**Background**

Drinks kiosks want to serve lidded cups from trays on a conveyor with nobody at the hatch. We are a specialist maker and sell to them through dealers, who install and repair on the spot. We need a table-top six-axis collaborative robot arm with a gripper for cups.

**Goals**

- Lift lidded cups of 90 to 95 mm across the rim and up to 0.5 kg. They stand loosely in their trays, so the arm must find each one.
- Grip 100 mm above the counter, with the gripper pointing straight down, anywhere from 300 to 650 mm from the arm's upright axis and on all sides of it.
- Carry 3 kg at the tool face on top of the gripper's own mass, for other tools.
- Turn every axis at 180°/s and return to a taught point within ±0.1 mm.
- Work beside staff without a fence: stop on touching a person, and hold arm and cup when power fails.
- Let a dealer change any joint with hand tools.

**Constraints**

- 1,500 arms a year, at a works cost of up to 6,000 euros each.
- 13.5 kg at most with gripper and counter fixing, so that one person can lift it.
- The foot stays within a 150 mm circle, cable and plug apart. Counters are bolted from beneath, but the arm must come off without reaching under them.
- Tool face to ISO 9409-1-50-4-M6, beside it an eight-pin M8 socket with 24 V, 1 A and RS485.
- Supply from our 48 V cabinet, 150 W on average.
- Splashed drinks and daily wiping: IP54 for the arm.

We turn, mill, weld, paint and assemble ourselves. Regular suppliers cover sheet metal, plastics and rubber, extrusions, forgings, several kinds of casting, springs, gears, surface treatment, electronics and catalogue drive parts.

---

**What a cup at 650 mm asks of the arm**

1. **Links of 360 and 310 mm.** With the gripper down and its tips 100 mm over the counter, the last joint's centre is 340 mm up, 227.5 mm above the shoulder. At 650 mm radius, J4 must then stand 588 mm from J2. The links give 670 mm, so the elbow stays bent by 58° and the arm keeps control of its direction. Fully stretched, it would reach 737 mm.

2. **A motor in every joint.** Moving the elbow's drive to the base would take 2.9 × 0.36 × 9.81 = 10 N·m off the shoulder. It would also run belts through the links, and no dealer could change a joint alone. Each joint is a T-shaped housing with its output at one end and a port at the side. The elbow brings the forearm back by 124.5 mm against the shoulder's offset of 126.5, so J4 lies almost over the base's centre plane.

3. **Two sizes of joint, three of each.** Large joints throughout would add 1.8 kg to each wrist joint. The shoulder would then need about 108 N·m, against 85 rated. A middle size for the elbow would save mass, but would bring a third set of 17 made pieces. The cost aim decides against it.

**Torque, axis by axis**

4. Joint masses are estimated at 2.9 and 1.1 kg, the gripper at 1 kg. With 3 kg at the tool face and the wrist at its worst angle, 7.2 kg·m hangs on J2.

| Axis | Needs, N·m | Rated / peak |
|---|---|---|
| J1 | 54, to reach 180°/s in 0.3 s (5.1 kg·m² × 10.5 rad/s², rotors left out) | 85 / 157 |
| J2 | 7.2 × 9.81 = 71 | 85 / 157 |
| J3 | 31 | 85 / 157 |
| J4 | 6.7 | 10 / 28 |
| J5 | 4.2 | 10 / 28 |
| J6 | 1.5, for 3 kg hung 50 mm off its axis | 10 / 28 |

The large motor gives 1.0 N·m × 120 × 0.7 = 84 N·m. Its 3600 rpm over 120 is 180°/s, and so is the small motor's 3000 rpm over 100.

5. **Strain wave gears.** A planetary gear with 3 arcminutes of play would let the wrist wander 0.67 mm at 770 mm. The strain wave set reaches its ratio in one hollow stage. A second encoder reads the output: one step of 18 bits is 0.02 mm at the wrist.

6. **One crossed roller bearing carries each output.** At J1, 2 × 72 N·m / 0.074 m is 1.9 kN, against a rating of 24.3 kN. A fork with a second bearing isn't needed. The large output flange's web is 6 mm thick, since a break would drop the arm. At 3.5 mm it would see an estimated 76 MPa under a reversing 85 N·m, close to what anodised 6061 endures, and hard starts at full stretch exceed that moment, up to J2's peak of 157. At 6 mm that peak brings 76 × 157 / 85 × (3.5 / 6)² = 48 MPa, for large joints 2.5 mm longer.

7. **Spring-applied friction brakes.** They hold 1.0 × 120 = 120 N·m at a large joint and 20 at a small one. That is 1.7 and 3 times the load, and below the gears' peak. Six released brakes take about 13 W of the 150.

**Joining links so that a dealer can part them**

8. **Spigots with radial screws.** An axial flange would need bolt heads outside the barrel. Here a socket slides over a spigot, a dowel sets its angle, and ten countersunk M4 (eight M3 at the wrist) go in from the side. At 157 N·m each M4 carries 157 / 0.047 / 10 = 334 N. The threads lie 0.1 mm nearer the shoulder than the countersinks, which draws the faces together.

9. **Hollow cast links.** The upper arm's 70 mm tube with 4 mm walls sees 12 MPa at 157 N·m.

10. **A counter plate under the foot.** The plate is bolted from beneath and stays. The foot sits on it by four M6 from above, on a 115 mm circle where a straight key passes the 106 mm housing.

**A harness that twists with the arm**

11. Two power wires and a thin three-core lead run through a tube in each joint's centre. Slip rings would add wearing contacts for turns that nobody asked for. Behind each output the wires lie in a flat spiral that winds and unwinds. The plugs pass the tubes one at a time.

**Keeping drinks out**

12. A PTFE ring fills the 1 mm gap at each turning joint, with a shaft seal behind it. Foam gaskets close the caps and spigots.

**Holding a cup**

13. **An electric gripper, since the brief promises no compressed air.** One servo turns an 18-tooth pinion between two racks: 0.6 N·m / 9 mm / 2 = 33 N a jaw. Open, the tips leave 108 mm at their widest; closed, 64 mm. They widen from 19 to 24 mm toward the end and so reach under the lid. The servo's brake keeps the grip without power. A camera beside the jaws finds the cup.

**Making**

- Housings, upper arm, forearm: A356, gravity die cast, bored and painted. The housing has a room 99 mm across behind a 90 mm bearing seat. No steel core can draw from that, so a lost core shapes it. Milling from solid loses on cost.
- Foot, tool flange, output flanges, motor cases, motor plates, encoder plates, retainers, counter plate: 6061, turned, then drilled or milled. Cable tubes and the gripper's pillars: 6061, turned. Bores that must run true to each other are cut in one set-up.
- Output hubs: 7075, turned. Rotor shafts: stainless 303, turned and ground. Rotor spacers and fingers: stainless 420, turned, hardened and ground.
- Gripper mount and rail beam: 6061, milled. Jaws: 7075, milled. Pinion: stainless 303, hobbed.
- Caps and gripper cover: ABS, moulded with draft. Grease sleeves: PP, moulded. Finger tips: silicone, moulded.
- Gripper sole and foot cover: 5052 sheet, laser cut. Clamp rings: stainless 304, laser cut. Gaskets: die-cut foam. Gap rings: turned PTFE.
- Drive boards and tool board: FR4, populated by the electronics supplier.
- Bought: motors, gear sets, bearings, brakes, encoders, seals, connectors, servo, rails, camera.

**Assembly and service**

1. From the front, fit the circular spline, the grease sleeve, then the flexspline with hub and output bearing. Add retainer and output flange.
2. Build the motor in its case, with the wave generator on its shaft. Slide it in from the rear, turning the rotor slowly, and clamp it with the motor plate.
3. Add brake, encoders and drive board. Coil and clip the harness on the output.
4. Join J2, upper arm and J1, set them on the foot, then add the other modules outward, each on its dowel. Plug in, close the caps, find the zeros, fit the gripper.

To change a joint, the dealer opens the caps, unplugs the harness and takes out the rings of screws on either side. J1's lead is unplugged behind the foot's inlet, J6's behind the tool flange once that is loose. Set screws hold the encoder rings, so a joint opens without breaking a bond.

**Check against the brief**

- Cups of 90 to 95 mm: met; 6.5 mm is free on each side of the largest. Lifting 0.5 kg: to be tested on wet cups.
- Finding cups: to be tested.
- Grip from 300 to 650 mm, all round: met; J4 then stands 291 to 588 mm from J2, within the links' 670, and J1 turns 360° each way.
- 3 kg at the tool face: met; J2 needs 71 of 85 N·m, J4 6.7 of 10. Held out at the fingertips, 3 kg would bring J4 to its limit.
- 180°/s: met by ratio and motor speed. At full reach with 3 kg, only 14 N·m of J2's rated torque is left for speeding up.
- ±0.1 mm: to be tested.
- Stop on contact: missed until each joint has its second controller, and then to be tested. Contact is judged from motor current, which saves six torque sensors, and each joint has one controller without a second to watch it. Each drive board must get a second one that judges contact for itself and can cut the current to motor and brake in all six joints; its room and cost are to be worked out.
- Hold without power: met for the arm; the cup's grip is to be tested.
- Joint change with hand tools: met; hex keys of 1.5 to 2.5 mm open caps, screw rings and inlet.
- Mass of 13.5 kg: missed, at an estimated 15.4 kg. The large elbow joint is part of the price. A small joint there would save 1.8 of the missing 1.9 kg, a middle one of about 2 kg only half of that. The other 1 kg can't come off links of an estimated 1.3 kg alone. Will 15.4 kg do for the buyer, or is a third size with lighter links and housings worth its cost?
- Foot within 150 mm: met, 136 mm. Removal from above: met.
- Tool face and socket: met; four M6 and a 6 mm dowel hole on a 50 mm circle, a 63 mm spigot and a 31.5 mm recess, and eight pins in an M8 socket with 24 V, 1 A and RS485.
- 48 V: met; the arm's motors, brakes and inlet are all made for it. 150 W on average: to be tested.
- IP54: to be tested. The gripper is open at its finger slots.
- Cost: not costed. Made parts, bought parts and assembly must be priced for 1,500 arms a year and held against the 6,000 euros before release. Cast links, shared joints and sensing by current serve the cost aim.

Other weak spots:

- The harness twists by 360° over 0.42 m at J5 and J6, about 860°/m, and needs a life test.
- No axis of the arm has an outside hard stop. Near full fold the wrist can strike the upper arm, and a hand could be crushed there. So the controller keeps 120 mm between them, the gap that ISO 13854 gives for an arm and more than a hand needs. The grip at 300 mm leaves about 140. The second controllers must keep this limit too.

**Open points, not yet in the model that follows**

- Second controllers, with the fold's limit: they hold up release.
- Lighter elbow, links and housings: only if the buyer wants them, but release waits for the answer.

design.py (build123d, millimetres) builds the pieces and their assembly, and ends with product, the parts list, where each made piece names the folder of its shop programs. Its other words: bodies: what moves as one, the first standing still; joins: how the copies of a body hold; joints: a tree, each at 0 in the pose drawn; stops: copies that meet at the end of a range; couples: gears, screws, belts and cables; cables: drawn only; order: each copy with the way it comes from, and how far; show: about six seconds of the product at work; stands: false if it is held, hung or bolted down; mounted: what a wall, door or bench holds; yearly: how many are made in a year; spec: the ratings, loads, sizes and flows of such a product; drives: what moves each axis; tools: tool points with their payload. Part 1 of 4:

FILE: design.py
"""Six-axis collaborative arm with a two-finger cup gripper."""
import math
from collections import defaultdict
from dataclasses import dataclass
from functools import cache

from build123d import *


UP = (Align.CENTER, Align.CENTER, Align.MIN)
DOWN = (Align.CENTER, Align.CENTER, Align.MAX)
PITCH = {2: 0.4, 2.5: 0.45, 3: 0.5, 4: 0.7, 5: 0.8, 6: 1, 10: 1}
CLEAR = {2: 2.4, 2.5: 2.9, 3: 3.4, 4: 4.5, 5: 5.5, 6: 6.6}
LEAD_IN = 0.5  # chamfer on bores, pilots and spigots
PLAY, SPIGOT_PLAY, SEAT_PLAY = 0.02, 0.05, 0.01  # off the radius of a small pilot, of a link's spigot, and of a seat that centres the gear
PRESS, RACE_PRESS, PTFE_PRESS = 0.015, 0.005, 0.045  # on the radius of a pressed shaft, a bearing's seat, and the gap ring

# ---- Links and pose
SHOULDER_HEIGHT = 112.5
UPPER_ARM = 360
FOREARM = 310
ELBOW_OFFSET = 124.5
POSE = {"J1": 20, "J2": 35, "J3": -72.5, "J4": 25, "J5": -90, "J6": -7}  # from the upright, stretched arm
TRAVEL = {"J1": 360, "J2": 175, "J3": 175, "J4": 175, "J5": 360, "J6": 360}  # to each side
SPEED = 180

# ---- Sizes that all six joints share; z runs from the output toward the cap, the port looks along +x
BLEND = 4  # between barrel and port
SLANT = 9  # of the seam under the cap
CAP_DRAFT = 3
CAP_SINK, CAP_RING = 0.8, 4  # the sunk ring in its top: depth, and width of its floor
CAP_RIBS, CAP_RIB, TONGUE = 8, (2, 1), 1.6  # the ribs' depth and thickness; their tongues reach so far into the housing's bore
TALL_CAP = 12  # more on the tool joint, for the teach button
CAP_FOAM, CAP_GAP, SPIGOT_FOAM, SPIGOT_GAP = 2, 1.35, 1.5, 1  # closed-cell gaskets, free and fitted
SEAL_WASHER, SEAL_WASHER_GAP = 0.6, 0.5  # under the caps' screws
RING_GAP, RING_PLAY = 1, 0.2  # between housing and output flange, and round the ring that fills it
LIP = 6  # the housing's skirt before the output bearing
RETAINER, HEAD_POCKET = 4, (5.5, 2.5)  # its thickness; width and depth of the pockets for its screws' heads, DIN 974 for M2.5
FLOOR = 4  # of the output flange
WEB_FILLETS = (1.5, 1)  # where the large output flange's web meets the seal's land and the socket's wall
HUB_PILOT = 3
NIP = 0.15  # the motor's case and each ring of the output bearing stand so far proud of their seats, so that the screws clamp them
RELIEF, LIP_SEAL = 0.5, 3  # room behind the flexspline, and width of the two seals on the rotor shaft
O_RING, O_GROOVE = 1, (0.8, 1.3)  # the static seals' cord, and the height and width of its room: squeezed 20%, filled 76%
GEAR_WALL, NOSE_LAND = 6.5, 1.8  # the housing between circular spline and motor case, and the case's nose before its O-ring
SNAP_RING, SNAP_GROOVE = (0.65, 1.7, 5), (0.7, 0.5)  # before the front bearing: the ring's thickness, width and gap, its groove's width and depth
CASE_PIN, CASE_PIN_AT = (3, 6), 90  # the motor plate's dowel, which takes the stator's torque from a notch in the case
HARD_COAT = 0.015  # off the radius of the cable tube's seal land, for what its hard anodising grows
SLEEVE_WALL, SLEEVE_DRAFT = 1.2, 0.2  # of the grease sleeve, and how far each face of its skirt leans
MAGNET_OVER, LID = 0.5, 1.1  # the magnets beyond the stack, and the motor plate over the rear bearing
WAVE, WAVE_SQUEEZE, PRELOAD_SHEET = 0.6, 0.5, 0.3  # the bearing's wave washer: the wave as fitted, how much higher it stands free, its sheet
STEEL_SHEET, PLATE_SHEET = 1.52, 2.28
BRAKE_PULL, BRAKE_WATTS = {"Large": 100, "Small": 35}, {"Large": 12, "Small": 5}  # N of the brake's magnet, against springs of 80 and 26, and what it takes to release
ARMATURE, BRAKE_STROKE, BRAKE_DISC, DISC_PLAY, BRAKE_COVER, BRAKE_PILOT = 1.5, 0.15, 1.5, 0.05, 1, 1.5  # the brake's layers from its magnet up, and its pilot
BRIM, HAT_WALL, DECK = 2, 1.5, 2  # the encoder plate stands over the brake like a hat
HEAT_PAD, HEAT_PAD_Y, HEAT_GAP = (26, 8, 4), -25.5, 3.6  # between the large board's switches and the encoder plate: free size, place, fitted height
BOARD_POST, CAP_POST, POST_STUD, POST_KEY = 21, 5, 3, 4.5  # standoffs
READER, READER_HOLES, READER_GAP, READER_SINK = (9.5, 20, 2.4), 7.5, 0.5, 0.8  # radial, across, high
ENCODER_RING, RING_TRACK, RING_HUB, RING_LIP = 3.8, 1.2, 3, 0.6  # height, the track's disc, the hub's wall, the lip on the tube's end
SHAFT_FLAT, DRIVE_FLAT = 0.6, 0.8  # for the wave generator, and for brake disc and encoder
BOARD, BOARD_NOTCH, GUARD = 1.6, 17, 0.6
BUS_CABLE, TIE, TIE_R, TIE_HOLE = 2.2, (2.5, 1), 10, 3  # three cores of 1 laid up together; the ties' strap and their place on the board
CLIP, CLIP_REACH, CLIP_AT = (5, 0.6), 5.2, 270  # the harness's P-clip on each output flange: its band, from its eye to its screw, and its angle
COIL_TURNS = {"J1": 6, "J2": 3, "J3": 3, "J4": 2.75, "J5": 2.75, "J6": 2.75}  # of the harness's twist loop
SOCKET_DEPTH, SOCKET_HEIGHT, PLUG_GRIP, PLUG_NOSE, BARB = 7, 4.8, 3, 4.5, 0.4
SOCKET_WIDTH = {"Harness": 10, "Wrist": 5.8, "Bus": 5, "Motor": 12, "Encoder": 7, "Brake": 4.6, "Button": 4, "Signal": 7}  # the harness's plugs pass the cable tubes, the signal plug the tool socket's thread
SOCKET_PINS = {"Harness": [(-6, y, 1.7) for y in (-2.5, 2.5)], "Wrist": [(-6, y, 1.3) for y in (-1.5, 1.5)], "Bus": [(x, y, 0.7) for y in (-1, 1) for x in (-7, -5)],
               "Motor": [(-4.2, y, 1.5) for y in (-3.5, 0, 3.5)], "Encoder": [(x, y, 0.7) for y in (-2, 0, 2) for x in (-7, -5)], "Brake": [(-4.2, y, 0.7) for y in (-1, 1)],
               "Button": [(-8, y, 0.7) for y in (-1, 1)], "Signal": [(x, y, 0.7) for y in (-2.25, -0.75, 0.75, 2.25) for x in (-7, -5)]}  # along the wires, across, drill
INNER_PLUG_R, ENCODER_PLUGS = 16, 4
LEAD_SLOT, POST_NOTCH = 9, 7.5
BUTTON_AT, READER_AT, INNER_PLUGS_AT, BRAKE_AT, MOTOR_LEAD_AT = 35, 90, 150, 215, 270  # angles from the port
PLATE_SCREWS_AT = (60, 180, 300)
BRIM_SCREWS_AT = (30, 150, 245)  # uneven: the encoder plate fits one way only
BRAKE_SCREWS_AT = (30, 150, 270)
CLOCK_PIN, CLOCK_AT, CLOCK_SLOT = (3, 8), 3, (3.03, 5)  # the dowel that clocks each spigot, its place from the shoulder, its slot in the socket
DRAW = 0.1  # a spigot's holes lie so much nearer the shoulder than the countersinks, so the screws draw the shoulders together
ZERO_HOLE, ZERO_AT = (2, 1.5), (270, 9)  # a gauge between this hole and the output flange's slot finds the joint's zero


@dataclass(frozen=True)
class Size:
    """One size of joint."""
    name: str
    r: float  # barrel
    end: float  # port axis to the output end
    top: float  # port axis to the cap's top
    seam: float
    cap_wall: float
    cap_edge: float
    cap_disc: float
    port: float  # joint axis to the port's shoulder
    port_r: float
    ring: float  # housing's end to the next shoulder
    ring_r: float
    ring_screw: float
    ring_count: int
    ring_at: float  # shoulder to the row of screws
    spigot_r: float
    spigot: float
    port_bore_r: float
    bore_r: float  # behind the motor
    roller: tuple  # crossed roller bearing: bore, outside, width, rollers' circle, roller
    seal: tuple  # output's shaft seal: bore, outside
    retainer_r: float
    retainer_count: int
    gear: tuple  # strain wave set: outside, width, pitch circle, length, boss, boss bore, boss height
    screw: float
    spline_r: float
    spline_count: int
    flex_r: float
    flex_count: int
    flex_screw: float
    flange_r: float
    flange_count: int
    wall_back: float
    bearing: tuple  # rotor bearing: bore, outside, width, inner ring's outside
    motor: tuple  # outside, stack, end winding, air gap's diameter, rotor bore, bare rim
    case_r: float  # the motor's case
    room_r: float  # the housing round it
    neck_r: float  # behind the circular spline: the wave generator passes it
    ribs: tuple
    shaft: tuple  # front end, bore
    clip: tuple  # circlip: thickness, groove, lug, width, hole
    input_seal: int  # its bore; its outside is the rotor bearing's
    brake: tuple  # outside, height, pilot, bolt circle, screw, screw's length
    tube: tuple  # cable tube: outside, bore
    tube_bearing: tuple  # as the rotor bearing
    power: tuple  # the harness in the tube: its plug, its two wires' diameter
    coil: tuple  # its twist loop: inner and outer radius, and the radius of its clip
    guard_r: float  # the board's hole
    post_r: float
    encoder_r: float
    board_r: float
    cap_screw_r: float
    run_r: float  # where the wires pass the board
    ratio: int
    torque: tuple  # rated and peak, N m

    @property
    def lip_r(self): return self.r - 2
    @property
    def step_r(self): return self.r - 3.5
    @property
    def socket(self): return self.spigot + SPIGOT_GAP
    @property
    def rim_z(self): return -self.end - self.ring
    @property
    def roller_z(self): return -self.end + LIP
    @property
    def hub_z(self): return self.roller_z + HUB_PILOT + NIP
    @property
    def cup_z(self): return self.roller_z + self.roller[2] + 2.5
    @property
    def spline_z(self): return self.cup_z + self.gear[3]
    @property
    def case_z(self): return self.spline_z + GEAR_WALL
    @property
    def snap_z(self): return self.spline_z + RELIEF + LIP_SEAL
    @property
    def bearing_z(self): return self.snap_z + SNAP_RING[0]
    @property
    def boss_z(self): return self.snap_z + SNAP_GROOVE[0] + self.bearing[2] + 1
    @property
    def stack_z(self): return self.wall_back + 1 + self.motor[2]
    @property
    def shelf_z(self): return self.stack_z + self.motor[1] + self.motor[2] + 1
    @property
    def rear_bearing_z(self): return self.stack_z + self.motor[1] + MAGNET_OVER + 1
    @property
    def plate_z(self): return self.rear_bearing_z + self.bearing[2] + PRELOAD_SHEET + WAVE + LID
    @property
    def disc_z(self): return self.plate_z + self.brake[1] - BRAKE_COVER - DISC_PLAY - BRAKE_DISC
    @property
    def armature_z(self): return self.disc_z - BRAKE_STROKE - ARMATURE
    @property
    def ring_z(self): return self.plate_z + self.brake[1] + 0.5
    @property
    def deck_z(self): return self.ring_z + RING_TRACK + READER_GAP
    @property
    def rings_top(self): return self.deck_z + 2 * READER[2] + READER_GAP + RING_TRACK
    @property
    def board_z(self): return self.plate_z + BOARD_POST
    @property
    def rim_run_r(self): return (self.board_r + self.bore_r) / 2
    @property
    def plug_r(self): return self.run_r - 7


LARGE = Size("Large", r=53, end=58, top=66, seam=45, cap_wall=2.5, cap_edge=8, cap_disc=32, port=54, port_r=51, ring=14.5, ring_r=51.5, ring_screw=4, ring_count=10, ring_at=5.1,
             spigot_r=47, spigot=9, port_bore_r=40, bore_r=50, roller=(60, 90, 13, 74.2, 4.9), seal=(70, 78), retainer_r=48.1, retainer_count=12,
             gear=(85, 10, 63.5, 31.8, 40, 20, 3.5), screw=4, spline_r=37.5, spline_count=16, flex_r=15, flex_count=8, flex_screw=6, flange_r=24, flange_count=10,
             wall_back=3.5, bearing=(25, 37, 7, 28.8), motor=(70, 14, 5, 51, 40, 2), case_r=37.5, room_r=40, neck_r=33, ribs=(*PLATE_SCREWS_AT, 120, 240), shaft=(20, 17), clip=(1.2, 19, 4, 2.6, 2),
             input_seal=28, brake=(60, 10.5, 33, 54, 2.5, 10), tube=(15.875, 13), tube_bearing=(15, 21, 4, 16.8), power=("Harness", 2.2), coil=(15, 34, 36.5), guard_r=7,
             post_r=45.5, encoder_r=20, board_r=45, cap_screw_r=39, run_r=45, ratio=120, torque=(85, 157))
SMALL = Size("Small", r=36, end=49, top=54, seam=35, cap_wall=2, cap_edge=6, cap_disc=19, port=41, port_r=34.5, ring=10, ring_r=35, ring_screw=3, ring_count=8, ring_at=4.1,
             spigot_r=31, spigot=7, port_bore_r=25, bore_r=33.2, roller=(30, 55, 10, 42.1, 3.8), seal=(40, 47), retainer_r=30.8, retainer_count=8,
             gear=(50, 6, 35.56, 23.5, 23, 11, 2.5), screw=3, spline_r=22, spline_count=8, flex_r=8.5, flex_count=6, flex_screw=4, flange_r=11, flange_count=6,
             wall_back=1, bearing=(17, 26, 5, 19.9), motor=(50, 8, 4, 35, 26, 1.6), case_r=27, room_r=27.5, neck_r=19, ribs=(), shaft=(15, 12), clip=(1, 14.3, 3.6, 2.2, 1.7),
             input_seal=19, brake=(39, 9.5, 23, 34, 2, 8), tube=(9.525, 7.5), tube_bearing=(9, 14, 4.5, 10.6), power=("Wrist", 1.5), coil=(13, 20.5, 22), guard_r=5,
             post_r=29.5, encoder_r=15, board_r=30, cap_screw_r=24.5, run_r=30.5, ratio=100, torque=(10, 28))

# ---- Counter plate and foot
PLATE_D, PLATE = 136, 8
COUNTER_R, PLATE_BORE_R = 58, 45  # eight M6 and two dowels come up through the counter
FOOT_D, FOOT_RIM, FOOT_SHOULDER = 129, 7, 5
FOOT_WAIST = (61.5, 57.5)  # radii of the ribs, low and high
FOOT_BORE_R, FOOT_RECESS_R, FOOT_RECESS = 43, 46, 2.8
FOOT_BOLT_R = 57.5  # four M6 and two dowels on a 115 circle, where a straight key passes the housing above
DOWEL_SLOT = (7, 6.03)  # long and wide: in foot and gripper mount, for the dowel that only clocks them
POCKETS_AT, POCKET_WIDTH, POCKET_R = (45, 90, 135, 180, 225, 270, 315), 20, 48.5
PAD_X, INLET_Z, INLET_D, INLET_SCREWS = 54, 24, 19, 16
INLET_DEPTH = 15
FOOT_TOP = SHOULDER_HEIGHT + LARGE.rim_z
HOOD = (30, 42, 32)  # high, across, long

# ---- Upper arm and forearm
ARM_WALL, FOREARM_WALL = 4, 3.5
ARM_R, ARM_COLLAR, ARM_FLARE = 35, 13, 38
ARM_SEAM = (11, 1.3, 1.2)  # round each collar: from its end, wide, deep
FOREARM_R, FOREARM_COLLAR, FOREARM_FLARE = 29, 12, 36
ELBOW = [((51.5, 0), (-51.5, 0)), ((50.5, 4), (-48.5, 18)), ((49.5, 8), (-40, 36)), ((49.5, 12), (-27, 52)), ((50.5, 16.5), (-9, 65)), ((53, 20), (11, 74)),
         ((58, 22), (32, 78.5)), ((66, 23), (53, 80.5)), ((78, 23), (74, 81)), ((92, 23), (92, 81))]  # inner and outer edge of each round section: along the forearm, out from the joint

# ---- Tool flange, ISO 9409-1-50-4-M6; z runs from the J6 centre toward the tool, x forward
TOOL_FACE, TOOL_SPIGOT_D, TOOL_SPIGOT, TOOL_RECESS_D, TOOL_RECESS, TOOL_BOLT_R = 87, 63, 6.5, 31.5, 6, 25
TOOL_LEDGE, TOOL_ROOM_R, TOOL_BOARD_R, TOOL_SCREW_R, TOOL_PLUG_R = 71, 19, 24.5, 22, 9
TOOL_PORT_Z, TOOL_PORT_X = 65.5, 33.5
TOOL_PORT_THREAD, SIGNAL_AT = (10, 8), (0, 13)  # the M8 socket's mounting thread and its length; its lead's plug on the board

# ---- Gripper, in the tool's frame
COVER_WALL, COVER_DRAFT, COVER_RIM, WING_TOP = 2.2, 1, 173, 98
COVER_BOXES = [(-60, 62, 40, 22, TOOL_FACE - COVER_WALL), (-16.5, 16.5, 83, 6, WING_TOP), (-87, -40, 22, 7, WING_TOP)]  # x from, x to, half width, corner, top
COVER_SCREWS, GROMMET_X, GROMMET_D, GRIP_LEAD = (39, 18), -50.5, 7, 3.5
VENT_D, VENT_PITCH, VENT_Z = 4, 13, 138  # three in a row in the front
FINGER_Y, FINGER_D, FINGER_END, JAW_TRAVEL = 66, 7.938, 232, 22
TIP_D, TIP_LENGTH, TIP_END = (19, 24), 26, 240
FINGER_SHANK, TIP_GROOVE, TIP_GROOVE_AT = 6, (3, 0.5), 5  # the groove's width and depth, and its far wall from the finger's end
GRIP_PLATE, MOUNT, MOUNT_PILOT = 6.35, (90, 62, 12), 4
PILLAR_D, PILLAR_Y, BEAM_Z = 12.7, 22.5, 143.5
BEAM_HALF, BEAM_END, SOLE_POSTS = 12, 79, (28, 6)
RAIL_Y, RAIL_LENGTH, RAIL_PITCH, RAIL_HIGH, RAIL_SINK = 52.5, 52, 20, 6.5, 3.5  # miniature rail 9
CARRIAGE_Y, CARRIAGE_WIDE, CARRIAGE_HIGH, CARRIAGE_HOLES = 63, 20, 10, (15, 10)
RAIL_WIDE, RAIL_DOWEL, DATUM = 9, (3, 6), 1.5  # the rack's thrust holds each rail on two dowels and each jaw's lip on its carriage; both stand so high
MODULE, PINION_TEETH, BACKLASH, PINION_HUB = 1, 18, 0.1, 14
JAW, JAW_SINK, RACK_BACK, RACK_END, RACK_GAPS = 8, 4.5, 13.5, -5.5, range(-2, 10)
GRIP_MOTOR_D, GRIP_MOTOR_LENGTH, GRIP_MOTOR_BOSS, GRIP_MOTOR_R, GRIP_SHAFT, GRIP_FLAT = 28, 56, 16, 11, 6, 2.5
SOLE, SOLE_POST = 3.04, 20
KEY_HOLE = 8  # in the sole, in line with the four flange screws
CAMERA_X, CAMERA_NOSE, CAMERA_SCREWS = -68, (24, 32, 10), (-49, 10)
RAIL_Z = BEAM_Z + GRIP_PLATE
JAW_Z = RAIL_Z + CARRIAGE_HIGH
SOLE_Z = RAIL_Z + SOLE_POST
PINION_R = MODULE * PINION_TEETH / 2


# ======== Sketches, patterns and holes
def half_section(points, rounds=None):
    """A closed half section (r, z), to revolve about z; rounds gives the radius at some of its corners."""
    with BuildSketch(Plane.XZ) as half:
        with BuildLine():
            Polyline(*points, close=True)
        make_face()
        for corner, radius in (rounds or {}).items():
            fillet(half.vertices().sort_by_distance((*corner, 0))[0], radius)
    return half.sketch


def ring_section(inner, outer, low, high, edge=0.3):
    return [(inner + edge, low), (outer - edge, low), (outer, low + edge), (outer, high - edge), (outer - edge, high), (inner + edge, high), (inner, high - edge), (inner, low + edge)]


def polar(r, angle, z=0):
    return Rot(0, 0, angle) * Pos(r, 0, z)


def circle_of(r, angles, z, down=False, start=0):
    """Places on a bolt circle; a number stands for so many even steps."""
    angles = [start + k * 360 / angles for k in range(angles)] if isinstance(angles, int) else angles
    return [polar(r, a, z) * Rot(180 * down, 0, 0) for a in angles]


def row_of(j, r, z):
    """The row of radial screws that joins two modules."""
    return [polar(r, (k + 0.5) * 360 / j.ring_count, z) * Rot(0, 90, 0) for k in range(j.ring_count)]


def frame(origin, x, z):
    return Location(Plane(origin, x_dir=x, z_dir=z))


def port_frame(j):
    return frame((j.port, 0, 0), (0, 0, 1), (1, 0, 0))


def seam_frame(j):
    return Pos(0, 0, j.seam) * Rot(0, -SLANT, 0)


@dataclass
class Holes:
    """A group of like holes; each place's z axis points out of the face."""
    name: str
    kind: str  # drill, ream or tap
    d: float
    depth: float
    places: list
    through: bool = True
    sink: float = 0  # countersink's diameter
    counterbore: tuple = ()

    @property
    def drill(self):
        return round({"drill": self.d, "ream": self.d - (0.2 if self.d < 13 else 0.5), "tap": self.d - PITCH.get(self.d, 0)}[self.kind], 2)

    @property
    def drill_depth(self):
        return self.depth + (0 if self.through else {"drill": 0, "ream": 1, "tap": 2.5 * PITCH.get(self.d, 0)}[self.kind])

    def cutter(self):
        r, core = self.d / 2, self.drill / 2
        mouth = [(self.sink / 2 + 0.2, 0.2), (r, r - self.sink / 2)] if self.sink else [(r, 0)]
        if self.counterbore:
            mouth = [(self.counterbore[0] / 2, 0), (self.counterbore[0] / 2, -self.counterbore[1]), (r, -self.counterbore[1])]
        tip = [(0, -self.depth)] if self.through else [(core, -self.depth), (core, -self.drill_depth)] * (self.kind != "drill") + [(0, -self.drill_depth - 0.6 * core)]
        with BuildPart() as hole:
            revolve(half_section([(0, mouth[0][1]), *mouth, (r, -self.depth), *tip]), Axis.Z)
        return hole.part


def drilled(groups):
    return [place * cutter for holes in groups for cutter in [holes.cutter()] for place in holes.places]


def screw_sink(j):
    return 2.24 * j.ring_screw + 0.4


def socket_holes(j, r, z):
    return Holes("joint screws", "drill", CLEAR[j.ring_screw], r - j.spigot_r + 1, row_of(j, r, z), sink=screw_sink(j))


def spigot_holes(j, at):
    """The row of threads, and the seat of the dowel that clocks the spigot."""
    wall = j.spigot_r - j.port_bore_r + 0.5
    return [Holes("joint screws", "tap", j.ring_screw, wall, [at * p for p in row_of(j, j.spigot_r, j.ring_at - DRAW)]),
            Holes("clocking dowel", "ream", CLOCK_PIN[0], wall, [at * Pos(j.spigot_r, 0, CLOCK_AT) * Rot(0, 90, 0)])]


def clock_slot(j, mouth, round_end=False):
    """Through a socket's wall, for the spigot's dowel; mouth's z axis points into the socket."""
    wide, deep = CLOCK_SLOT
    with BuildPart() as slot:
        with BuildSketch(Plane.YZ.offset(j.spigot_r - 1)):
            SlotOverall(2 * deep, wide, rotation=90) if round_end else Rectangle(wide, 2 * deep)
        extrude(amount=j.r - j.spigot_r + 1)
    return mouth * slot.part


def spigot_section(j, shoulder, way):
    """From the shoulder round the spigot's end to its bore."""
    r, tip = j.spigot_r - SPIGOT_PLAY, shoulder + way * j.spigot
    return [(r, shoulder), (r, tip - way * LEAD_IN), (r - LEAD_IN, tip), (j.port_bore_r + LEAD_IN, tip), (j.port_bore_r, tip - way * LEAD_IN)]


def socket_section(j, mouth, way):
    """From the socket's floor out to its mouth."""
    return [(j.spigot_r, mouth + way * j.socket), (j.spigot_r, mouth + way * LEAD_IN), (j.spigot_r + LEAD_IN, mouth)]


# ======== Joint housing and cap
def gear_seats(j):
    """The bores that must run true to each other, all open to the output end: skirt, output bearing with the recess for its O-ring, circular spline, and the neck that centres the motor."""
    seat, pilot, face, back, recess = j.roller[1] / 2, j.gear[0] / 2, j.roller_z + NIP, j.roller_z + j.roller[2], j.roller_z + O_GROOVE[0]
    return [(j.lip_r + LEAD_IN, -j.end), (j.lip_r, LEAD_IN - j.end), (j.lip_r, face), (seat + O_GROOVE[1], face), (seat + O_GROOVE[1], recess), (seat + 0.2, recess), (seat, recess + LEAD_IN), (seat, back),
            (pilot + LEAD_IN, back), (pilot + LEAD_IN, j.spline_z - 4), (pilot, j.spline_z - 3.5), (pilot, j.spline_z), (j.neck_r + 0.3, j.spline_z), (j.neck_r, j.spline_z + 0.3), (j.neck_r, j.case_z - 1)]


def motor_seats(j):
    """The bores from the cap's end: motor plate, the room and the face for the motor's case, and the lead-in for its O-ring."""
    shelf = j.shelf_z - NIP
    return [(j.bore_r, j.top), (j.bore_r, shelf), (j.room_r + 0.2, shelf), (j.room_r, shelf - LEAD_IN), (j.room_r, j.case_z), (j.neck_r + LEAD_IN, j.case_z)]


@cache
def cored_rooms(j):
    """What only the core shapes: the room round the flexspline, the port's passage and the pockets round the motor"""
    low, high, inner, outer = j.roller_z + j.roller[2] + 3, j.spline_z - 5, j.gear[0] / 2 - 3, j.r - 3.5
    with BuildPart() as chamber:
        revolve(half_section([(inner, low), (outer, low + 3), (outer, high - 3), (inner, high)], {(outer, low + 3): 3, (outer, high - 3): 3}), Axis.Z)
    with BuildPart() as passage:
        with BuildSketch(Plane.YZ.offset(0.7 * j.port_bore_r)):
            Circle(j.port_bore_r)
        extrude(amount=j.port + j.spigot + 2 - 0.7 * j.port_bore_r)
        with Locations((0, 0, j.wall_back)):
            Cylinder(j.r, j.end, align=DOWN, mode=Mode.SUBTRACT)
    if not j.ribs:
        return [chamber.part, passage.part]
    with BuildPart() as pockets:
        with BuildSketch(Plane.XY.offset(j.wall_back + 2.5)) as plan:
            Circle(j.bore_r - 1.2)
            Circle(j.room_r - 6, mode=Mode.SUBTRACT)
            with Locations(*circle_of(j.post_r, j.ribs, 0)):
                Rectangle(30, 8, mode=Mode.SUBTRACT)
            fillet(plan.vertices(), 3)
        extrude(amount=j.shelf_z - j.wall_back)
        fillet(pockets.edges().group_by(Axis.Z)[0], 2)
    return [chamber.part, passage.part, pockets.part]


def housing_holes(j):
    return [Holes("retainer screws", "tap", 2.5, 7.5, circle_of(j.retainer_r, j.retainer_count, j.roller_z + NIP, down=True), through=False),
            Holes("circular spline screws", "tap", j.screw, GEAR_WALL, circle_of(j.spline_r, j.spline_count, j.spline_z, down=True)),
            Holes("motor plate screws", "tap", 2.5, 7.5, circle_of(j.post_r, PLATE_SCREWS_AT, j.shelf_z - NIP), through=False),
            Holes("zero gauge", "drill", *ZERO_HOLE, [polar(j.r, ZERO_AT[0], ZERO_AT[1] - j.end) * Rot(0, 90, 0)], through=False), *spigot_holes(j, port_frame(j))]


def lead_slot(j):
    """Where the motor's leads leave the stator: the slot's floor and the centre of its round end. Between a large housing's ribs they need none."""
    return j.stack_z + j.motor[1], j.bore_r - LEAD_SLOT / 2 - 0.3


@cache
def housing_blank(j):
    """Barrel and port as they are cast, longer than they stay."""
    with BuildPart() as blank:
        Cylinder(j.r, 2 * j.top, rotation=(0, 0, 180))
        with BuildSketch(Plane.YZ):
            Circle(j.port_r)
        extrude(amount=j.port + j.spigot + 3)
        fillet(blank.edges().filter_by(GeomType.BSPLINE), BLEND)
    return blank.part


def make_housing(j):
    with BuildPart() as spigot:
        revolve(half_section([*spigot_section(j, 0, 1), (j.port_bore_r, 0)]), Axis.Z)
    floor, reach = lead_slot(j)
    with BuildPart() as housing:
        add(housing_blank(j))
        for plane in (Plane(seam_frame(j)), Plane(port_frame(j)), Plane((0, 0, -j.end), z_dir=(0, 0, -1))):
            split(bisect_by=plane, keep=Keep.BOTTOM)
        revolve(half_section([(0, -j.end), *gear_seats(j), *motor_seats(j)[::-1], (0, j.top)]), Axis.Z, mode=Mode.SUBTRACT)
        for room in cored_rooms(j):
            add(room, mode=Mode.SUBTRACT)
        add(port_frame(j) * spigot.part)
        if not j.ribs:
            with BuildSketch(Plane.XY.offset(floor).rotated((0, 0, MOTOR_LEAD_AT))):
                SlotCenterPoint((reach / 2, 0), (reach, 0), LEAD_SLOT)
            extrude(amount=j.shelf_z - floor, mode=Mode.SUBTRACT)
        add(drilled(housing_holes(j)), mode=Mode.SUBTRACT)
    return housing.part


def cap_floor(j, more):
    return j.board_z + BOARD + CAP_POST + more


def cap_shape(j, more, inside):
    """The cap's outside or its room, closed by the seam. The roots of the bosses are left sharp"""
    wall, low, slope = j.cap_wall * inside, j.seam - 12, math.tan(math.radians(CAP_DRAFT))
    top, r = j.top + more - wall, lambda z: j.r - wall - slope * (z - j.seam + 0.1 * j.r)
    outer, inner = j.cap_disc + wall / 2, j.cap_disc - CAP_RING - wall / 2
    ring = [(outer + 2, top), (outer, top - CAP_SINK), (inner, top - CAP_SINK), (inner - 2, top)]
    with BuildPart() as shape:
        revolve(half_section([(0, low), (r(low), low), (r(top), top), *ring, (0, top)], {(r(top), top): j.cap_edge - wall}), Axis.Z)
        if inside:
            seat = cap_floor(j, more)
            boss = [(0, seat), (3.1, seat), (3.2, seat - 0.8), (4.2, seat - 0.8), (4.4, top + 1), (0, top + 1)]
        else:
            seat = cap_floor(j, more) + 2
            boss = [(0, seat), (2.7, seat), (2.8, top + 1), (0, top + 1)]
        with BuildPart(mode=Mode.PRIVATE) as one:
            revolve(half_section(boss), Axis.Z)
        add([at * one.part for at in circle_of(j.cap_screw_r, PLATE_SCREWS_AT, 0)], mode=Mode.SUBTRACT)
    return shape.part


def cap_openings(j, more):
    seat = cap_floor(j, more)
    return [at * Cone(1.5, 1.45, 2, align=UP) for at in circle_of(j.cap_screw_r, PLATE_SCREWS_AT, seat)] + [Pos(0, 0, j.top + more) * Cone(6.15, 6.1, j.cap_wall, align=DOWN)] * bool(more)


def cap_ribs(j, more):
    """Each ends in a tongue in the housing's bore, which centres the cap, takes its knocks and keeps the gasket out"""
    inner, tongue, top = j.bore_r - CAP_RIB[0], j.bore_r - 0.15, j.top + more
    angles, low = [(k + 0.5) * 360 / CAP_RIBS for k in range(CAP_RIBS)], j.seam - 12
    with BuildPart() as ribs:
        for angle in angles:
            seam = j.seam + j.bore_r * math.cos(math.radians(angle)) * math.tan(math.radians(SLANT))
            tip, shoulder = seam - TONGUE, seam + CAP_GAP + 0.6
            with BuildSketch(Plane.XZ.rotated((0, 0, angle))):
                Polygon((inner - 1, tip), (tongue - 0.4, tip), (tongue, tip + 0.4), (tongue + 0.04, shoulder), (j.r, shoulder), (j.r, top), (inner - 1, top), align=None)
        extrude(amount=CAP_RIB[1], both=True)
        with BuildSketch(Plane.XY.offset(low)):
            with Locations(*circle_of(inner + 5, angles, 0)):
                Rectangle(10, CAP_RIB[1])
        extrude(amount=top - low, taper=-0.6, mode=Mode.INTERSECT)
    return ribs.part


def make_cap(j, more=0):
    outside, ribs, openings, rim = cap_shape(j, more, False), cap_ribs(j, more), cap_openings(j, more), Plane(seam_frame(j)).offset(CAP_GAP)
    room, tongues = cap_shape(j, more, True) - ribs, split(ribs, rim, Keep.BOTTOM)
    with BuildPart() as cap:
        add(outside)
        add([room, *openings], mode=Mode.SUBTRACT)
        split(bisect_by=rim)
        add(tongues)
    return cap.part


def gasket_edges(j):
    return [(r / math.cos(math.radians(SLANT)), r) for r in (j.r - 0.2, j.bore_r)]


def make_cap_gasket(j):
    with BuildPart() as gasket:
        with BuildSketch():
            Ellipse(*gasket_edges(j)[0])
            Ellipse(*gasket_edges(j)[1], mode=Mode.SUBTRACT)
        extrude(amount=CAP_FOAM)
    return gasket.part


def spigot_gasket_radii(j):
    return j.spigot_r - 4, j.spigot_r - 0.2


def make_spigot_gasket(j):
    return make_ring(*spigot_gasket_radii(j), SPIGOT_FOAM)


# ======== Output side of a joint; only the flange's rim and the gap ring are seen
def turned(points, holes=(), slots=(), rounds=None):
    with BuildPart() as piece:
        revolve(half_section(points, rounds), Axis.Z)
        if holes:
            add([*drilled(holes), *slots], mode=Mode.SUBTRACT)
    return piece.part


def flange_angles(j):
    """One place of the flange's bolt circle takes the dowel that clocks it."""
    angles = [(k + 0.5) * 360 / j.flange_count for k in range(j.flange_count)]
    return angles[:1], angles[1:]


def flange_seat(j):
    return j.roller_z - FLOOR


def flange_floor(j):
    return j.rim_z + j.socket


def flange_back(j):
    return j.roller_z - RETAINER - 0.5


def clip_screw(j):
    return polar(j.coil[2] - CLIP_REACH, CLIP_AT, flange_floor(j)) * Rot(180, 0, 0)


def grommet_r(j):
    return math.ceil(j.tube[0] / 2 + 0.8)


def output_flange_section(j):
    back, floor, boss, pilot = flange_back(j), flange_floor(j), j.seal[0] / 2, j.roller[0] / 2 - PLAY
    bore, recess, tip, shoulder = grommet_r(j), j.flange_r + j.screw + 0.5, j.roller_z + HUB_PILOT, -j.end - RING_GAP
    return [(bore, flange_seat(j) + LEAD_IN), (bore + LEAD_IN, flange_seat(j)), (recess, flange_seat(j)), (recess, floor), *socket_section(j, j.rim_z, 1), (j.ring_r - 0.3, j.rim_z), (j.ring_r, j.rim_z + 0.3),
            (j.ring_r, shoulder), (j.step_r, shoulder), (j.step_r, back - 0.3), (j.step_r - 0.3, back), (boss, back),
            (boss, j.roller_z - LEAD_IN), (boss - LEAD_IN, j.roller_z), (pilot, j.roller_z), (pilot, tip - LEAD_IN), (pilot - LEAD_IN, tip), (bore, tip)]


def output_flange_fillets(j):
    """The arm's weight bends the large flange's web to and fro as the joint turns."""
    roots = [(j.seal[0] / 2, flange_back(j)), (j.spigot_r, flange_floor(j))]
    return dict(zip(roots, WEB_FILLETS)) if j is LARGE else {}


def output_flange_holes(j):
    dowel, screws = flange_angles(j)
    return [Holes("hub screws", "drill", CLEAR[j.screw], FLOOR + HUB_PILOT, circle_of(j.flange_r, screws, flange_seat(j), down=True)),
            Holes("dowel", "ream", j.screw, FLOOR + HUB_PILOT, circle_of(j.flange_r, dowel, flange_seat(j), down=True)),
            Holes("clip's screw", "tap", 2.5, 4.6, [clip_screw(j)], through=False), socket_holes(j, j.ring_r, j.rim_z + j.ring_at)]


def make_output_flange(j):
    return turned(output_flange_section(j), output_flange_holes(j), [clock_slot(j, Pos(0, 0, j.rim_z))], output_flange_fillets(j))


def gap_ring_section(j):
    low = -j.end - RING_GAP
    return [(j.step_r - PTFE_PRESS, low), (j.ring_r + 0.5, low), (j.ring_r + 0.5, -j.end - RING_PLAY), (j.lip_r - RING_PLAY, -j.end - RING_PLAY), (j.lip_r - RING_PLAY, 1.4 - j.end), (j.step_r - PTFE_PRESS, 1.4 - j.end)]


def make_gap_ring(j):
    return turned(gap_ring_section(j))


def hub_top(j):
    return j.cup_z + j.gear[6] - 0.2


def o_rings(j):
    """Bore and middle plane of the three O-rings that close the grease room: under the retainer, inside its screws; between hub and flange, outside theirs; and round the motor's nose."""
    half = O_GROOVE[0] / 2
    return {"retainer O-ring": (j.roller[1], j.roller_z + half), "hub O-ring": (j.roller[0] - 3 * O_RING, j.roller_z + HUB_PILOT + half),
            "motor O-ring": (2 * (j.neck_r - O_RING), j.spline_z + RELIEF + NOSE_LAND + O_GROOVE[1] / 2)}


def output_hub_section(j):
    """Its spigot centres the flexspline by the bore of its boss; the rebate at its front takes an O-ring."""
    low, shoulder, top, rebate = j.hub_z, j.roller_z + j.roller[2], hub_top(j), j.roller_z + HUB_PILOT + O_GROOVE[0]
    r, bore, spigot, collar = j.roller[0] / 2, j.tube_bearing[0] / 2, j.gear[5] / 2 - SEAT_PLAY, o_rings(j)["hub O-ring"][0] / 2
    return [(bore, low), (collar, low), (collar, rebate), (r - 0.3, rebate), (r, rebate + LEAD_IN), (r, shoulder), (r + 3.5, shoulder), (r + 3.5, j.cup_z - 0.3), (r + 3.2, j.cup_z),
            (spigot, j.cup_z), (spigot, top - 0.3), (spigot - 0.3, top), (bore + 0.15, top), (bore, top - 0.3)]


def output_hub_holes(j):
    low, (dowel, screws) = j.hub_z, flange_angles(j)
    return [Holes("flexspline screws", "tap", j.flex_screw, j.cup_z - low, circle_of(j.flex_r, j.flex_count, low, down=True)),
            Holes("flange screws", "tap", j.screw, j.cup_z - low, circle_of(j.flange_r, screws, low, down=True)),
            Holes("dowel", "ream", j.screw, 5, circle_of(j.flange_r, dowel, low, down=True), through=False)]


def make_output_hub(j):
    return turned(output_hub_section(j), output_hub_holes(j))


def tube_bearing_z(j):
    return shaft_end(j) - LIP_SEAL - j.tube_bearing[2]


def cable_tube_section(j):
    """Pressed into the hub up to its shoulder. The rear seat slides in its ball bearing; the seal's land beyond it is turned smaller, so that with its hard coat it is still 0.005 under the seat."""
    r, bore, low, high = j.tube[0] / 2, j.tube[1] / 2, j.hub_z, j.rings_top - RING_LIP
    front, rear, step = j.tube_bearing[0] / 2 + PRESS, j.tube_bearing[0] / 2 - RACE_PRESS, tube_bearing_z(j) - 1
    land, seat_end = rear - HARD_COAT, tube_bearing_z(j) + j.tube_bearing[2]
    return [(bore, low + 0.2), (bore + 0.2, low), (front - 0.3, low), (front, low + LEAD_IN), (front, hub_top(j)), (r, hub_top(j)), (r, step), (rear, step), (rear, seat_end), (land, seat_end + 0.3),
            (land, high - LEAD_IN), (land - 0.3, high), (bore + 0.2, high), (bore, high - 0.2)]


def make_cable_tube(j):
    return turned(cable_tube_section(j))


def grease_sleeve_section(j):
    """A wall close round the flexspline keeps the grease at the teeth; its lip lies within the heads of the circular spline's screws, and the output bearing holds its skirt."""
    face, front, seat = generator_z(j), j.cup_z + 1, j.roller_z + j.roller[2] + 0.1
    web, lip = face - j.screw - 0.2, j.spline_r - SCREW_HEADS["Cap screw"][j.screw][0] / 2 - 0.1
    inner, outer, under = math.ceil(j.gear[2] / 2 + 1.2) + 0.2, j.gear[0] / 2 + LEAD_IN - 0.3, web - SLEEVE_WALL
    thin = 1 if j is LARGE else 0.8
    return [(lip - 0.1 - thin, face), (lip - 0.1, face), (lip, web), (outer, web), (outer - SLEEVE_DRAFT, seat), (outer - SLEEVE_WALL, seat), (outer - SLEEVE_WALL - SLEEVE_DRAFT, under),
            (inner + SLEEVE_WALL + 0.1, under), (inner + SLEEVE_WALL - 0.1, front), (inner + 0.1, front), (inner - 0.1, under), (lip - 0.05 - thin, web)]


def make_grease_sleeve(j):
    return turned(grease_sleeve_section(j))


def retainer_section(j):
    return ring_section(j.seal[1] / 2, j.lip_r - 0.05, j.roller_z - RETAINER, j.roller_z)


def retainer_holes(j):
    return [Holes("retainer screws", "drill", CLEAR[2.5], RETAINER, circle_of(j.retainer_r, j.retainer_count, j.roller_z - RETAINER, down=True))]


def head_pocket_sketch(j, count=1):
    """Open to the retainer's rim, where a counterbore would leave only a skin."""
    with BuildSketch() as pockets:
        with PolarLocations(j.lip_r, count):
            SlotCenterToCenter(2 * (j.lip_r - j.retainer_r), HEAD_POCKET[0])
    return pockets.sketch


def make_bearing_retainer(j):
    with BuildPart() as retainer:
        revolve(half_section(retainer_section(j)), Axis.Z)
        add(drilled(retainer_holes(j)), mode=Mode.SUBTRACT)
        extrude(Pos(0, 0, j.roller_z - RETAINER) * head_pocket_sketch(j, j.retainer_count), amount=HEAD_POCKET[1], mode=Mode.SUBTRACT)
    return retainer.part


def flat(sketch, thickness, holes=()):
    with BuildPart() as piece:
        extrude(sketch, amount=thickness)
        if holes:
            add(drilled(holes), mode=Mode.SUBTRACT)
    return piece.part


def clamp_ring_sketch(j):
    """A washer for all the flexspline's screws. It carries no shear, and stays within the boss, clear of the diaphragm."""
    with BuildSketch() as ring:
        Circle(j.gear[4] / 2)
        Circle(j.gear[5] / 2, mode=Mode.SUBTRACT)
        with PolarLocations(j.flex_r, j.flex_count):
            Circle(CLEAR[j.flex_screw] / 2, mode=Mode.SUBTRACT)
    return ring.sketch


def make_clamp_ring(j):
    return flat(clamp_ring_sketch(j), STEEL_SHEET)


# ======== Motor, brake and encoder mounts
def stator_rim(j):
    return j.motor[0] / 2 - j.motor[5] / 2


def motor_case_section(j):
    """A cup for stator and front bearing. Its nose is an H6/g5 fit in the housing's neck; it stands on the wall behind, with heat paste, and the motor plate clamps its rim."""
    nose, low, seat, stator = j.neck_r - SEAT_PLAY, j.spline_z + RELIEF, j.bearing[1] / 2, j.motor[0] / 2 + PLAY
    return [(seat, low + LEAD_IN), (seat + LEAD_IN, low), (nose - 0.3, low), (nose, low + LEAD_IN), (nose, j.case_z), (j.case_r - 0.3, j.case_z), (j.case_r, j.case_z + 0.3), (j.case_r, j.shelf_z),
            (stator + LEAD_IN, j.shelf_z), (stator, j.shelf_z - LEAD_IN), (stator, j.stack_z), (stator_rim(j), j.stack_z), (stator_rim(j), j.boss_z), (seat - 1.5, j.boss_z), (seat - 1.5, j.boss_z - 1), (seat, j.boss_z - 1)]


def case_grooves(j):
    """Inner and outer radius, from and to: for the O-ring, the retaining ring and the windings."""
    seat, land = j.bearing[1] / 2, j.spline_z + RELIEF + NOSE_LAND
    return [(j.neck_r - O_GROOVE[0], j.neck_r, land, land + O_GROOVE[1]), (seat, seat + SNAP_GROOVE[1], j.snap_z, j.snap_z + SNAP_GROOVE[0]), (seat + 3.5, stator_rim(j), j.wall_back, j.boss_z)]


def case_notches(j):
    """Angle, width and floor of the notches in the rim: for the motor's leads, and for the motor plate's dowel."""
    return [(MOTOR_LEAD_AT, LEAD_SLOT, lead_slot(j)[0]), (CASE_PIN_AT, CLOCK_SLOT[0], j.plate_z - CASE_PIN[1] - 0.5)]


def make_motor_case(j):
    with BuildPart() as case:
        revolve(half_section(motor_case_section(j)), Axis.Z)
        for inner, outer, low, high in case_grooves(j):
            revolve(half_section([(inner, low), (outer, low), (outer, high), (inner, high)]), Axis.Z, mode=Mode.SUBTRACT)
        for angle, width, floor in case_notches(j):
            with Locations(polar(j.case_r, angle, floor)):
                Box(10, width, j.shelf_z - floor, align=UP, mode=Mode.SUBTRACT)
    return case.part


def generator_z(j):
    return j.spline_z - j.gear[1]


def generator_seat(j):
    return generator_z(j) - 3.5, j.spline_z - 0.3


def shaft_end(j):
    return j.ring_z + ENCODER_RING


def ring_seat_r(j):
    return j.bearing[0] / 2 - 0.5


def drive_flat(j):
    """Its distance from the axis, and where it begins."""
    return j.bearing[0] / 2 - DRIVE_FLAT, j.plate_z + BRAKE_PILOT


def shaft_groove(j):
    """From and to of the circlip's groove, DIN 471."""
    return generator_z(j) - j.clip[0] - 0.1, generator_z(j)


def rotor_shaft_section(j):
    nose, bore, journal, shoulder, barrel = j.shaft[0] / 2 + PRESS, j.shaft[1] / 2, j.bearing[0] / 2 + RACE_PRESS, j.bearing[3] / 2 - 0.2, j.motor[4] / 2 - PLAY
    (front, step), rear, brake, ring, socket = generator_seat(j), shaft_end(j), j.bearing[0] / 2 - PLAY, ring_seat_r(j) - SEAT_PLAY, j.tube_bearing[1] / 2 - RACE_PRESS
    magnet, barrel_end, bearing_end = j.stack_z - MAGNET_OVER, j.rear_bearing_z - 1, j.rear_bearing_z + j.bearing[2]
    return [(bore, front), (nose - LEAD_IN, front), (nose, front + LEAD_IN), (nose, step), (journal - 0.3, step), (journal, step + 0.3), (journal, j.bearing_z + j.bearing[2]),
            (shoulder, j.bearing_z + j.bearing[2]), (shoulder, magnet - 1), (barrel + 1.5, magnet - 1), (barrel + 1.5, magnet), (barrel, magnet), (barrel, barrel_end - LEAD_IN), (barrel - LEAD_IN, barrel_end),
            (shoulder, barrel_end), (shoulder, j.rear_bearing_z), (journal, j.rear_bearing_z), (journal, bearing_end), (brake, bearing_end + 0.3), (brake, j.ring_z - 0.2), (brake - 0.1, j.ring_z),
            (ring, j.ring_z), (ring, rear - 0.3), (ring - 0.2, rear), (socket + 0.2, rear), (socket, rear - 0.3), (socket, tube_bearing_z(j)), (bore, tube_bearing_z(j))]


def make_rotor_shaft(j):
    (low, high), (flat_r, flat_z) = shaft_groove(j), drive_flat(j)
    with BuildPart() as shaft:
        revolve(half_section(rotor_shaft_section(j)), Axis.Z)
        revolve(half_section([(j.clip[1] / 2, low), (j.shaft[0], low), (j.shaft[0], high), (j.clip[1] / 2, high)]), Axis.Z, mode=Mode.SUBTRACT)
        with Locations((j.shaft[0] / 2 - SHAFT_FLAT, 0, generator_seat(j)[1])):
            Box(5, 20, 20, align=(Align.MIN, Align.CENTER, Align.MAX), mode=Mode.SUBTRACT)  # drives the wave generator
        with Locations((-flat_r, 0, flat_z)):
            Box(5, 20, 20, align=(Align.MAX, Align.CENTER, Align.MIN), mode=Mode.SUBTRACT)  # drives the brake disc, and takes the encoder ring's set screw
    return shaft.part


def spacer_section(j):
    """Between wave generator and front bearing, which so takes the gear's thrust both ways. The input seal runs on it."""
    inner, outer, low = j.bearing[0] / 2 + PLAY, j.input_seal / 2, generator_seat(j)[1]
    return [(inner, low), (outer - 0.3, low), (outer, low + LEAD_IN), (outer, j.bearing_z), (inner, j.bearing_z)]


def make_rotor_spacer(j):
    return turned(spacer_section(j))


def motor_plate_section(j):
    """Its rim is an H7/g6 fit in the housing, turned in one set-up with the rear bearing's seat."""
    seat, edge, low, lid = j.bearing[1] / 2, j.bore_r - PLAY, j.rear_bearing_z + 0.5, j.plate_z - LID
    bore, pilot, top = j.bearing[3] / 2, j.brake[2] / 2 - PLAY, j.plate_z + BRAKE_PILOT
    return [(bore, lid), (seat, lid), (seat, low + LEAD_IN), (seat + LEAD_IN, low), (seat + 2, low), (seat + 2, j.shelf_z), (edge - LEAD_IN, j.shelf_z), (edge, j.shelf_z + LEAD_IN),
            (edge, j.plate_z - 0.3), (edge - 0.3, j.plate_z), (pilot, j.plate_z), (pilot, top - 0.3), (pilot - 0.3, top), (bore, top)]


def wire_notches(j):
    """Angle, width and floor radius of the notches that the harness and the motor's leads pass with their plugs."""
    return [(0, 14, j.run_r - 4.5), (MOTOR_LEAD_AT, 13, j.run_r - 5)]


def notch_sketch(notches):
    with BuildSketch() as cuts:
        for angle, width, floor in notches:
            with Locations(polar(floor + 12, angle)):
                RectangleRounded(24, width, 3.5)
    return cuts.sketch


def motor_plate_holes(j):
    through = j.plate_z - j.shelf_z
    return [Holes("plate screws", "drill", CLEAR[2.5], through, circle_of(j.post_r, PLATE_SCREWS_AT, j.plate_z)),
            Holes("board standoffs", "tap", 2.5, through, circle_of(j.cap_screw_r, PLATE_SCREWS_AT, j.plate_z)),
            Holes("encoder plate screws", "tap", 2.5, through, circle_of(j.post_r, BRIM_SCREWS_AT, j.plate_z)),
            Holes("brake screws", "tap", j.brake[4], through, circle_of(j.brake[3] / 2, BRAKE_SCREWS_AT, j.plate_z)),
            Holes("case's dowel", "ream", CASE_PIN[0], through, [polar(j.case_r - CASE_PIN[0] / 2, CASE_PIN_AT, j.plate_z)])]


def make_motor_plate(j):
    with BuildPart() as plate:
        revolve(half_section(motor_plate_section(j)), Axis.Z)
        extrude(Pos(0, 0, j.shelf_z) * notch_sketch(wire_notches(j)), amount=j.plate_z - j.shelf_z, mode=Mode.SUBTRACT)
        add(drilled(motor_plate_holes(j)), mode=Mode.SUBTRACT)
    return plate.part


def pair(at, half):
    return [at * Pos(0, y, 0) for y in (-half, half)]


def reader_place(j, z):
    return polar(j.encoder_r + 1.5, READER_AT, z)

def encoder_plate_top(j):
    """On the large joints a boss rises to the drive's switches, and leads their heat into the housing."""
    return j.board_z - HEAT_GAP if j is LARGE else j.deck_z


def encoder_plate_section(j):
    """Its brim is piloted in the housing's bore, and the height of its deck sets the readers' air gaps."""
    edge, inner, bore, top = j.bore_r - SPIGOT_PLAY, j.brake[0] / 2 + 0.5, j.encoder_r + 0.6, encoder_plate_top(j)
    return [(inner + 0.3, j.plate_z), (edge - 0.3, j.plate_z), (edge, j.plate_z + 0.3), (edge, j.plate_z + BRIM), (inner + HAT_WALL, j.plate_z + BRIM), (inner + HAT_WALL, top), (bore, top),
            (bore, j.deck_z - DECK), (inner, j.deck_z - DECK), (inner, j.plate_z + 0.3)]


def encoder_plate_notches(j):
    """For the wires, for the standoffs with the motor plate's screws, and for the brake's lead."""
    return [*wire_notches(j), *[(angle, POST_NOTCH, j.cap_screw_r - 2.8) for angle in PLATE_SCREWS_AT], (BRAKE_AT, POST_NOTCH, j.brake[0] / 2 - 0.5)]


def encoder_plate_holes(j):
    return [Holes("plate screws", "drill", CLEAR[2.5], BRIM, circle_of(j.post_r, BRIM_SCREWS_AT, j.plate_z + BRIM)), Holes("reader screws", "tap", 2, DECK, pair(reader_place(j, j.deck_z), READER_HOLES))]


def make_encoder_plate(j):
    with BuildPart() as plate:
        revolve(half_section(encoder_plate_section(j)), Axis.Z)
        with Locations((0, HEAT_PAD_Y + HEAT_PAD[1] / 2, j.deck_z)):
            Box(2 * j.r, 2 * j.r, BOARD_POST, align=(Align.CENTER, Align.MIN, Align.MIN), mode=Mode.SUBTRACT)
        extrude(Pos(0, 0, j.plate_z) * notch_sketch(encoder_plate_notches(j)), amount=BOARD_POST, mode=Mode.SUBTRACT)
        add(drilled(encoder_plate_holes(j)), mode=Mode.SUBTRACT)
    return plate.part


def bundle_r(d):
    """Of the circle round two power wires and the bus cable."""
    a, b = 2 / d, 2 / BUS_CABLE
    return round(1 / (2 * math.sqrt(a * a + 2 * a * b) - 2 * a - b), 2)


def inner_plugs(r, z):
    return polar(r, INNER_PLUGS_AT, z) * Rot(0, 0, 180)


def drive_board_sketch(j):
    with BuildSketch() as board:
        Circle(j.board_r)
        add(notch_sketch([(a, BOARD_NOTCH, j.plug_r + 2) for a in (0, READER_AT, MOTOR_LEAD_AT)]), mode=Mode.SUBTRACT)
        Circle(j.guard_r, mode=Mode.SUBTRACT)
    return board.sketch


def tie_holes(j):
    return Holes("cable tie", "drill", TIE_HOLE, BOARD, pair(inner_plugs(TIE_R, BOARD), bundle_r(j.power[1]) + TIE[1] / 2))


def harness_sockets(power, at):
    return [(power, at * Pos(0, -(SOCKET_WIDTH["Bus"] + 1) / 2, 0)), ("Bus", at * Pos(0, (SOCKET_WIDTH[power] + 1) / 2, 0))]


def socket_places(j, z=0):
    """Each socket's kind, and where its plug's wires leave it; x points out along the wires."""
    return [*harness_sockets(j.power[0], polar(j.plug_r, 0, z)), *harness_sockets(j.power[0], inner_plugs(INNER_PLUG_R, z)), ("Motor", polar(j.plug_r, MOTOR_LEAD_AT, z)),
            *[("Encoder", at) for at in pair(polar(j.plug_r, READER_AT, z), ENCODER_PLUGS)], ("Brake", polar(j.rim_run_r - 4, BRAKE_AT, z)),
            *[("Button", polar(INNER_PLUG_R, BUTTON_AT, z) * Rot(0, 0, 180))] * (j is SMALL)]


def pin_holes(sockets):
    return [Holes("socket pin", "drill", d, BOARD, [at * Pos(x, y, 0)]) for kind, at in sockets for x, y, d in SOCKET_PINS[kind]]


def make_drive_board(j):
    return flat(drive_board_sketch(j), BOARD, [Holes("standoffs", "drill", 2.7, BOARD, circle_of(j.cap_screw_r, PLATE_SCREWS_AT, BOARD)), tie_holes(j), *pin_holes(socket_places(j, BOARD))])


# ======== Foot and links
COUNTER_PLATE_SECTION = ring_section(PLATE_BORE_R, PLATE_D / 2, 0, PLATE, LEAD_IN)
FOOT_BOLTS_AT, FOOT_DOWELS_AT = (45, 135, 225, 315), (90, 270)
COUNTER_PLATE_HOLES = [Holes("foot bolts", "tap", 6, PLATE, circle_of(FOOT_BOLT_R, FOOT_BOLTS_AT, PLATE)), Holes("dowels", "ream", 6, PLATE, circle_of(FOOT_BOLT_R, FOOT_DOWELS_AT, PLATE)),
                       Holes("counter bolts", "tap", 6, PLATE, circle_of(COUNTER_R, 8, PLATE, start=22.5)), Holes("counter dowels", "ream", 6, PLATE, circle_of(COUNTER_R, 2, PLATE))]


def make_counter_plate():
    return turned(COUNTER_PLATE_SECTION, COUNTER_PLATE_HOLES)


FOOT_SECTION = [(FOOT_BORE_R, PLATE + FOOT_RECESS), (FOOT_RECESS_R, PLATE + FOOT_RECESS), (FOOT_RECESS_R, PLATE),
                (FOOT_D / 2 - LEAD_IN, PLATE), (FOOT_D / 2, PLATE + LEAD_IN), (FOOT_D / 2, PLATE + FOOT_RIM - 1), (FOOT_D / 2 - 1, PLATE + FOOT_RIM), (FOOT_WAIST[0], PLATE + FOOT_RIM),
                (FOOT_WAIST[1], FOOT_TOP - FOOT_SHOULDER), (LARGE.ring_r, FOOT_TOP), *spigot_section(LARGE, FOOT_TOP, 1), (LARGE.port_bore_r, FOOT_TOP - 3), (FOOT_BORE_R, FOOT_TOP - 6)]
INLET = frame((PAD_X, 0, INLET_Z), (0, 0, 1), (1, 0, 0))
FOOT_HOLES = [Holes("bolts", "drill", CLEAR[6], FOOT_RIM, circle_of(FOOT_BOLT_R, FOOT_BOLTS_AT, PLATE + FOOT_RIM)), Holes("dowels", "ream", 6, FOOT_RIM, circle_of(FOOT_BOLT_R, FOOT_DOWELS_AT[1:], PLATE + FOOT_RIM)),
              Holes("inlet", "drill", INLET_D, 16, [INLET]), Holes("inlet screws", "tap", 3, 6.5, pair(INLET, INLET_SCREWS), through=False), *spigot_holes(LARGE, Pos(0, 0, FOOT_TOP))]


def foot_pocket_sketch(angles=(0,)):
    with BuildSketch() as pockets:
        with Locations(*circle_of(POCKET_R + 15, angles, 0)):
            RectangleRounded(30, POCKET_WIDTH, 6)
    return pockets.sketch


def dowel_slot_sketch(r, angle):
    """It points to the round dowel or the pilot that places the piece, so their distance is free."""
    with BuildSketch() as slot:
        with Locations(polar(r, angle)):
            SlotOverall(*DOWEL_SLOT)
    return slot.sketch


def make_foot():
    with BuildPart() as foot:
        revolve(half_section(FOOT_SECTION), Axis.Z)
        extrude(Pos(0, 0, PLATE + FOOT_RIM) * foot_pocket_sketch(POCKETS_AT), amount=FOOT_TOP, mode=Mode.SUBTRACT)
        extrude(Pos(0, 0, PLATE) * dowel_slot_sketch(FOOT_BOLT_R, FOOT_DOWELS_AT[0]), amount=FOOT_RIM, mode=Mode.SUBTRACT)
        with Locations(INLET):
            Box(FOOT_D, FOOT_D, 20, align=UP, mode=Mode.SUBTRACT)
        add(drilled(FOOT_HOLES), mode=Mode.SUBTRACT)
    return foot.part


def foot_cover_sketch():
    with BuildSketch() as cover:
        Circle(FOOT_RECESS_R - 0.4)
    return cover.sketch


def make_foot_cover():
    return flat(foot_cover_sketch(), PLATE_SHEET)


ARM_ENDS = (LARGE.port, UPPER_ARM - LARGE.port)
ARM_MOUTHS = (Pos(0, 0, ARM_ENDS[0]), Pos(0, 0, ARM_ENDS[1]) * Rot(180, 0, 0))
UPPER_ARM_HOLES = [socket_holes(LARGE, LARGE.port_r, z) for z in (ARM_ENDS[0] + LARGE.ring_at, ARM_ENDS[1] - LARGE.ring_at)]


def upper_arm_shape(inside, stock=0):
    """The waisted outside, or the cored room with the stock of its two sockets."""
    wall, (low, high) = ARM_WALL * inside, ARM_ENDS
    collar = LARGE.spigot_r - 2 if inside else LARGE.port_r
    flare = [(collar, ARM_COLLAR + 0.5 * wall), (ARM_R - wall, ARM_FLARE - 0.25 * wall)]
    edge = [(r, low + d) for r, d in flare] + [(r, high - d) for r, d in flare[::-1]]
    with BuildPart() as shape:
        revolve(half_section([(0, low - stock), (collar, low - stock), *edge, (collar, high + stock), (0, high + stock)], dict(zip(edge, (8, 40, 40, 8)))), Axis.Z)
    return shape.part


def socket_room(j, mouth, way):
    return half_section([(0, mouth + way * j.socket), *socket_section(j, mouth, way), (0, mouth)])


def make_upper_arm():
    outside, room, slots = upper_arm_shape(False), upper_arm_shape(True), [clock_slot(LARGE, mouth, round_end=True) for mouth in ARM_MOUTHS]
    seams = [mouth * Pos(0, 0, ARM_SEAM[0]) * make_ring(LARGE.port_r - ARM_SEAM[2], LARGE.r, ARM_SEAM[1]) for mouth in ARM_MOUTHS]
    with BuildPart() as arm:
        add(outside)
        add(room, mode=Mode.SUBTRACT)
        for mouth, way in zip(ARM_ENDS, (1, -1)):
            revolve(socket_room(LARGE, mouth, way), Axis.Z, mode=Mode.SUBTRACT)
        add([*seams, *slots, *drilled(UPPER_ARM_HOLES)], mode=Mode.SUBTRACT)
    return arm.part


FOREARM_AXIS = frame((0, 0, -ELBOW_OFFSET), (0, 0, -1), (1, 0, 0))  # z along the tube
FOREARM_END = FOREARM - SMALL.port
FOREARM_SOCKET = socket_holes(SMALL, SMALL.port_r, FOREARM_END - SMALL.ring_at)
FOREARM_SOCKET.places = [FOREARM_AXIS * p for p in FOREARM_SOCKET.places]
FOREARM_MOUTH = FOREARM_AXIS * Pos(0, 0, FOREARM_END) * Rot(180, 0, 0)
FOREARM_HOLES = [*spigot_holes(LARGE, Pos(0, 0, LARGE.rim_z)), FOREARM_SOCKET]
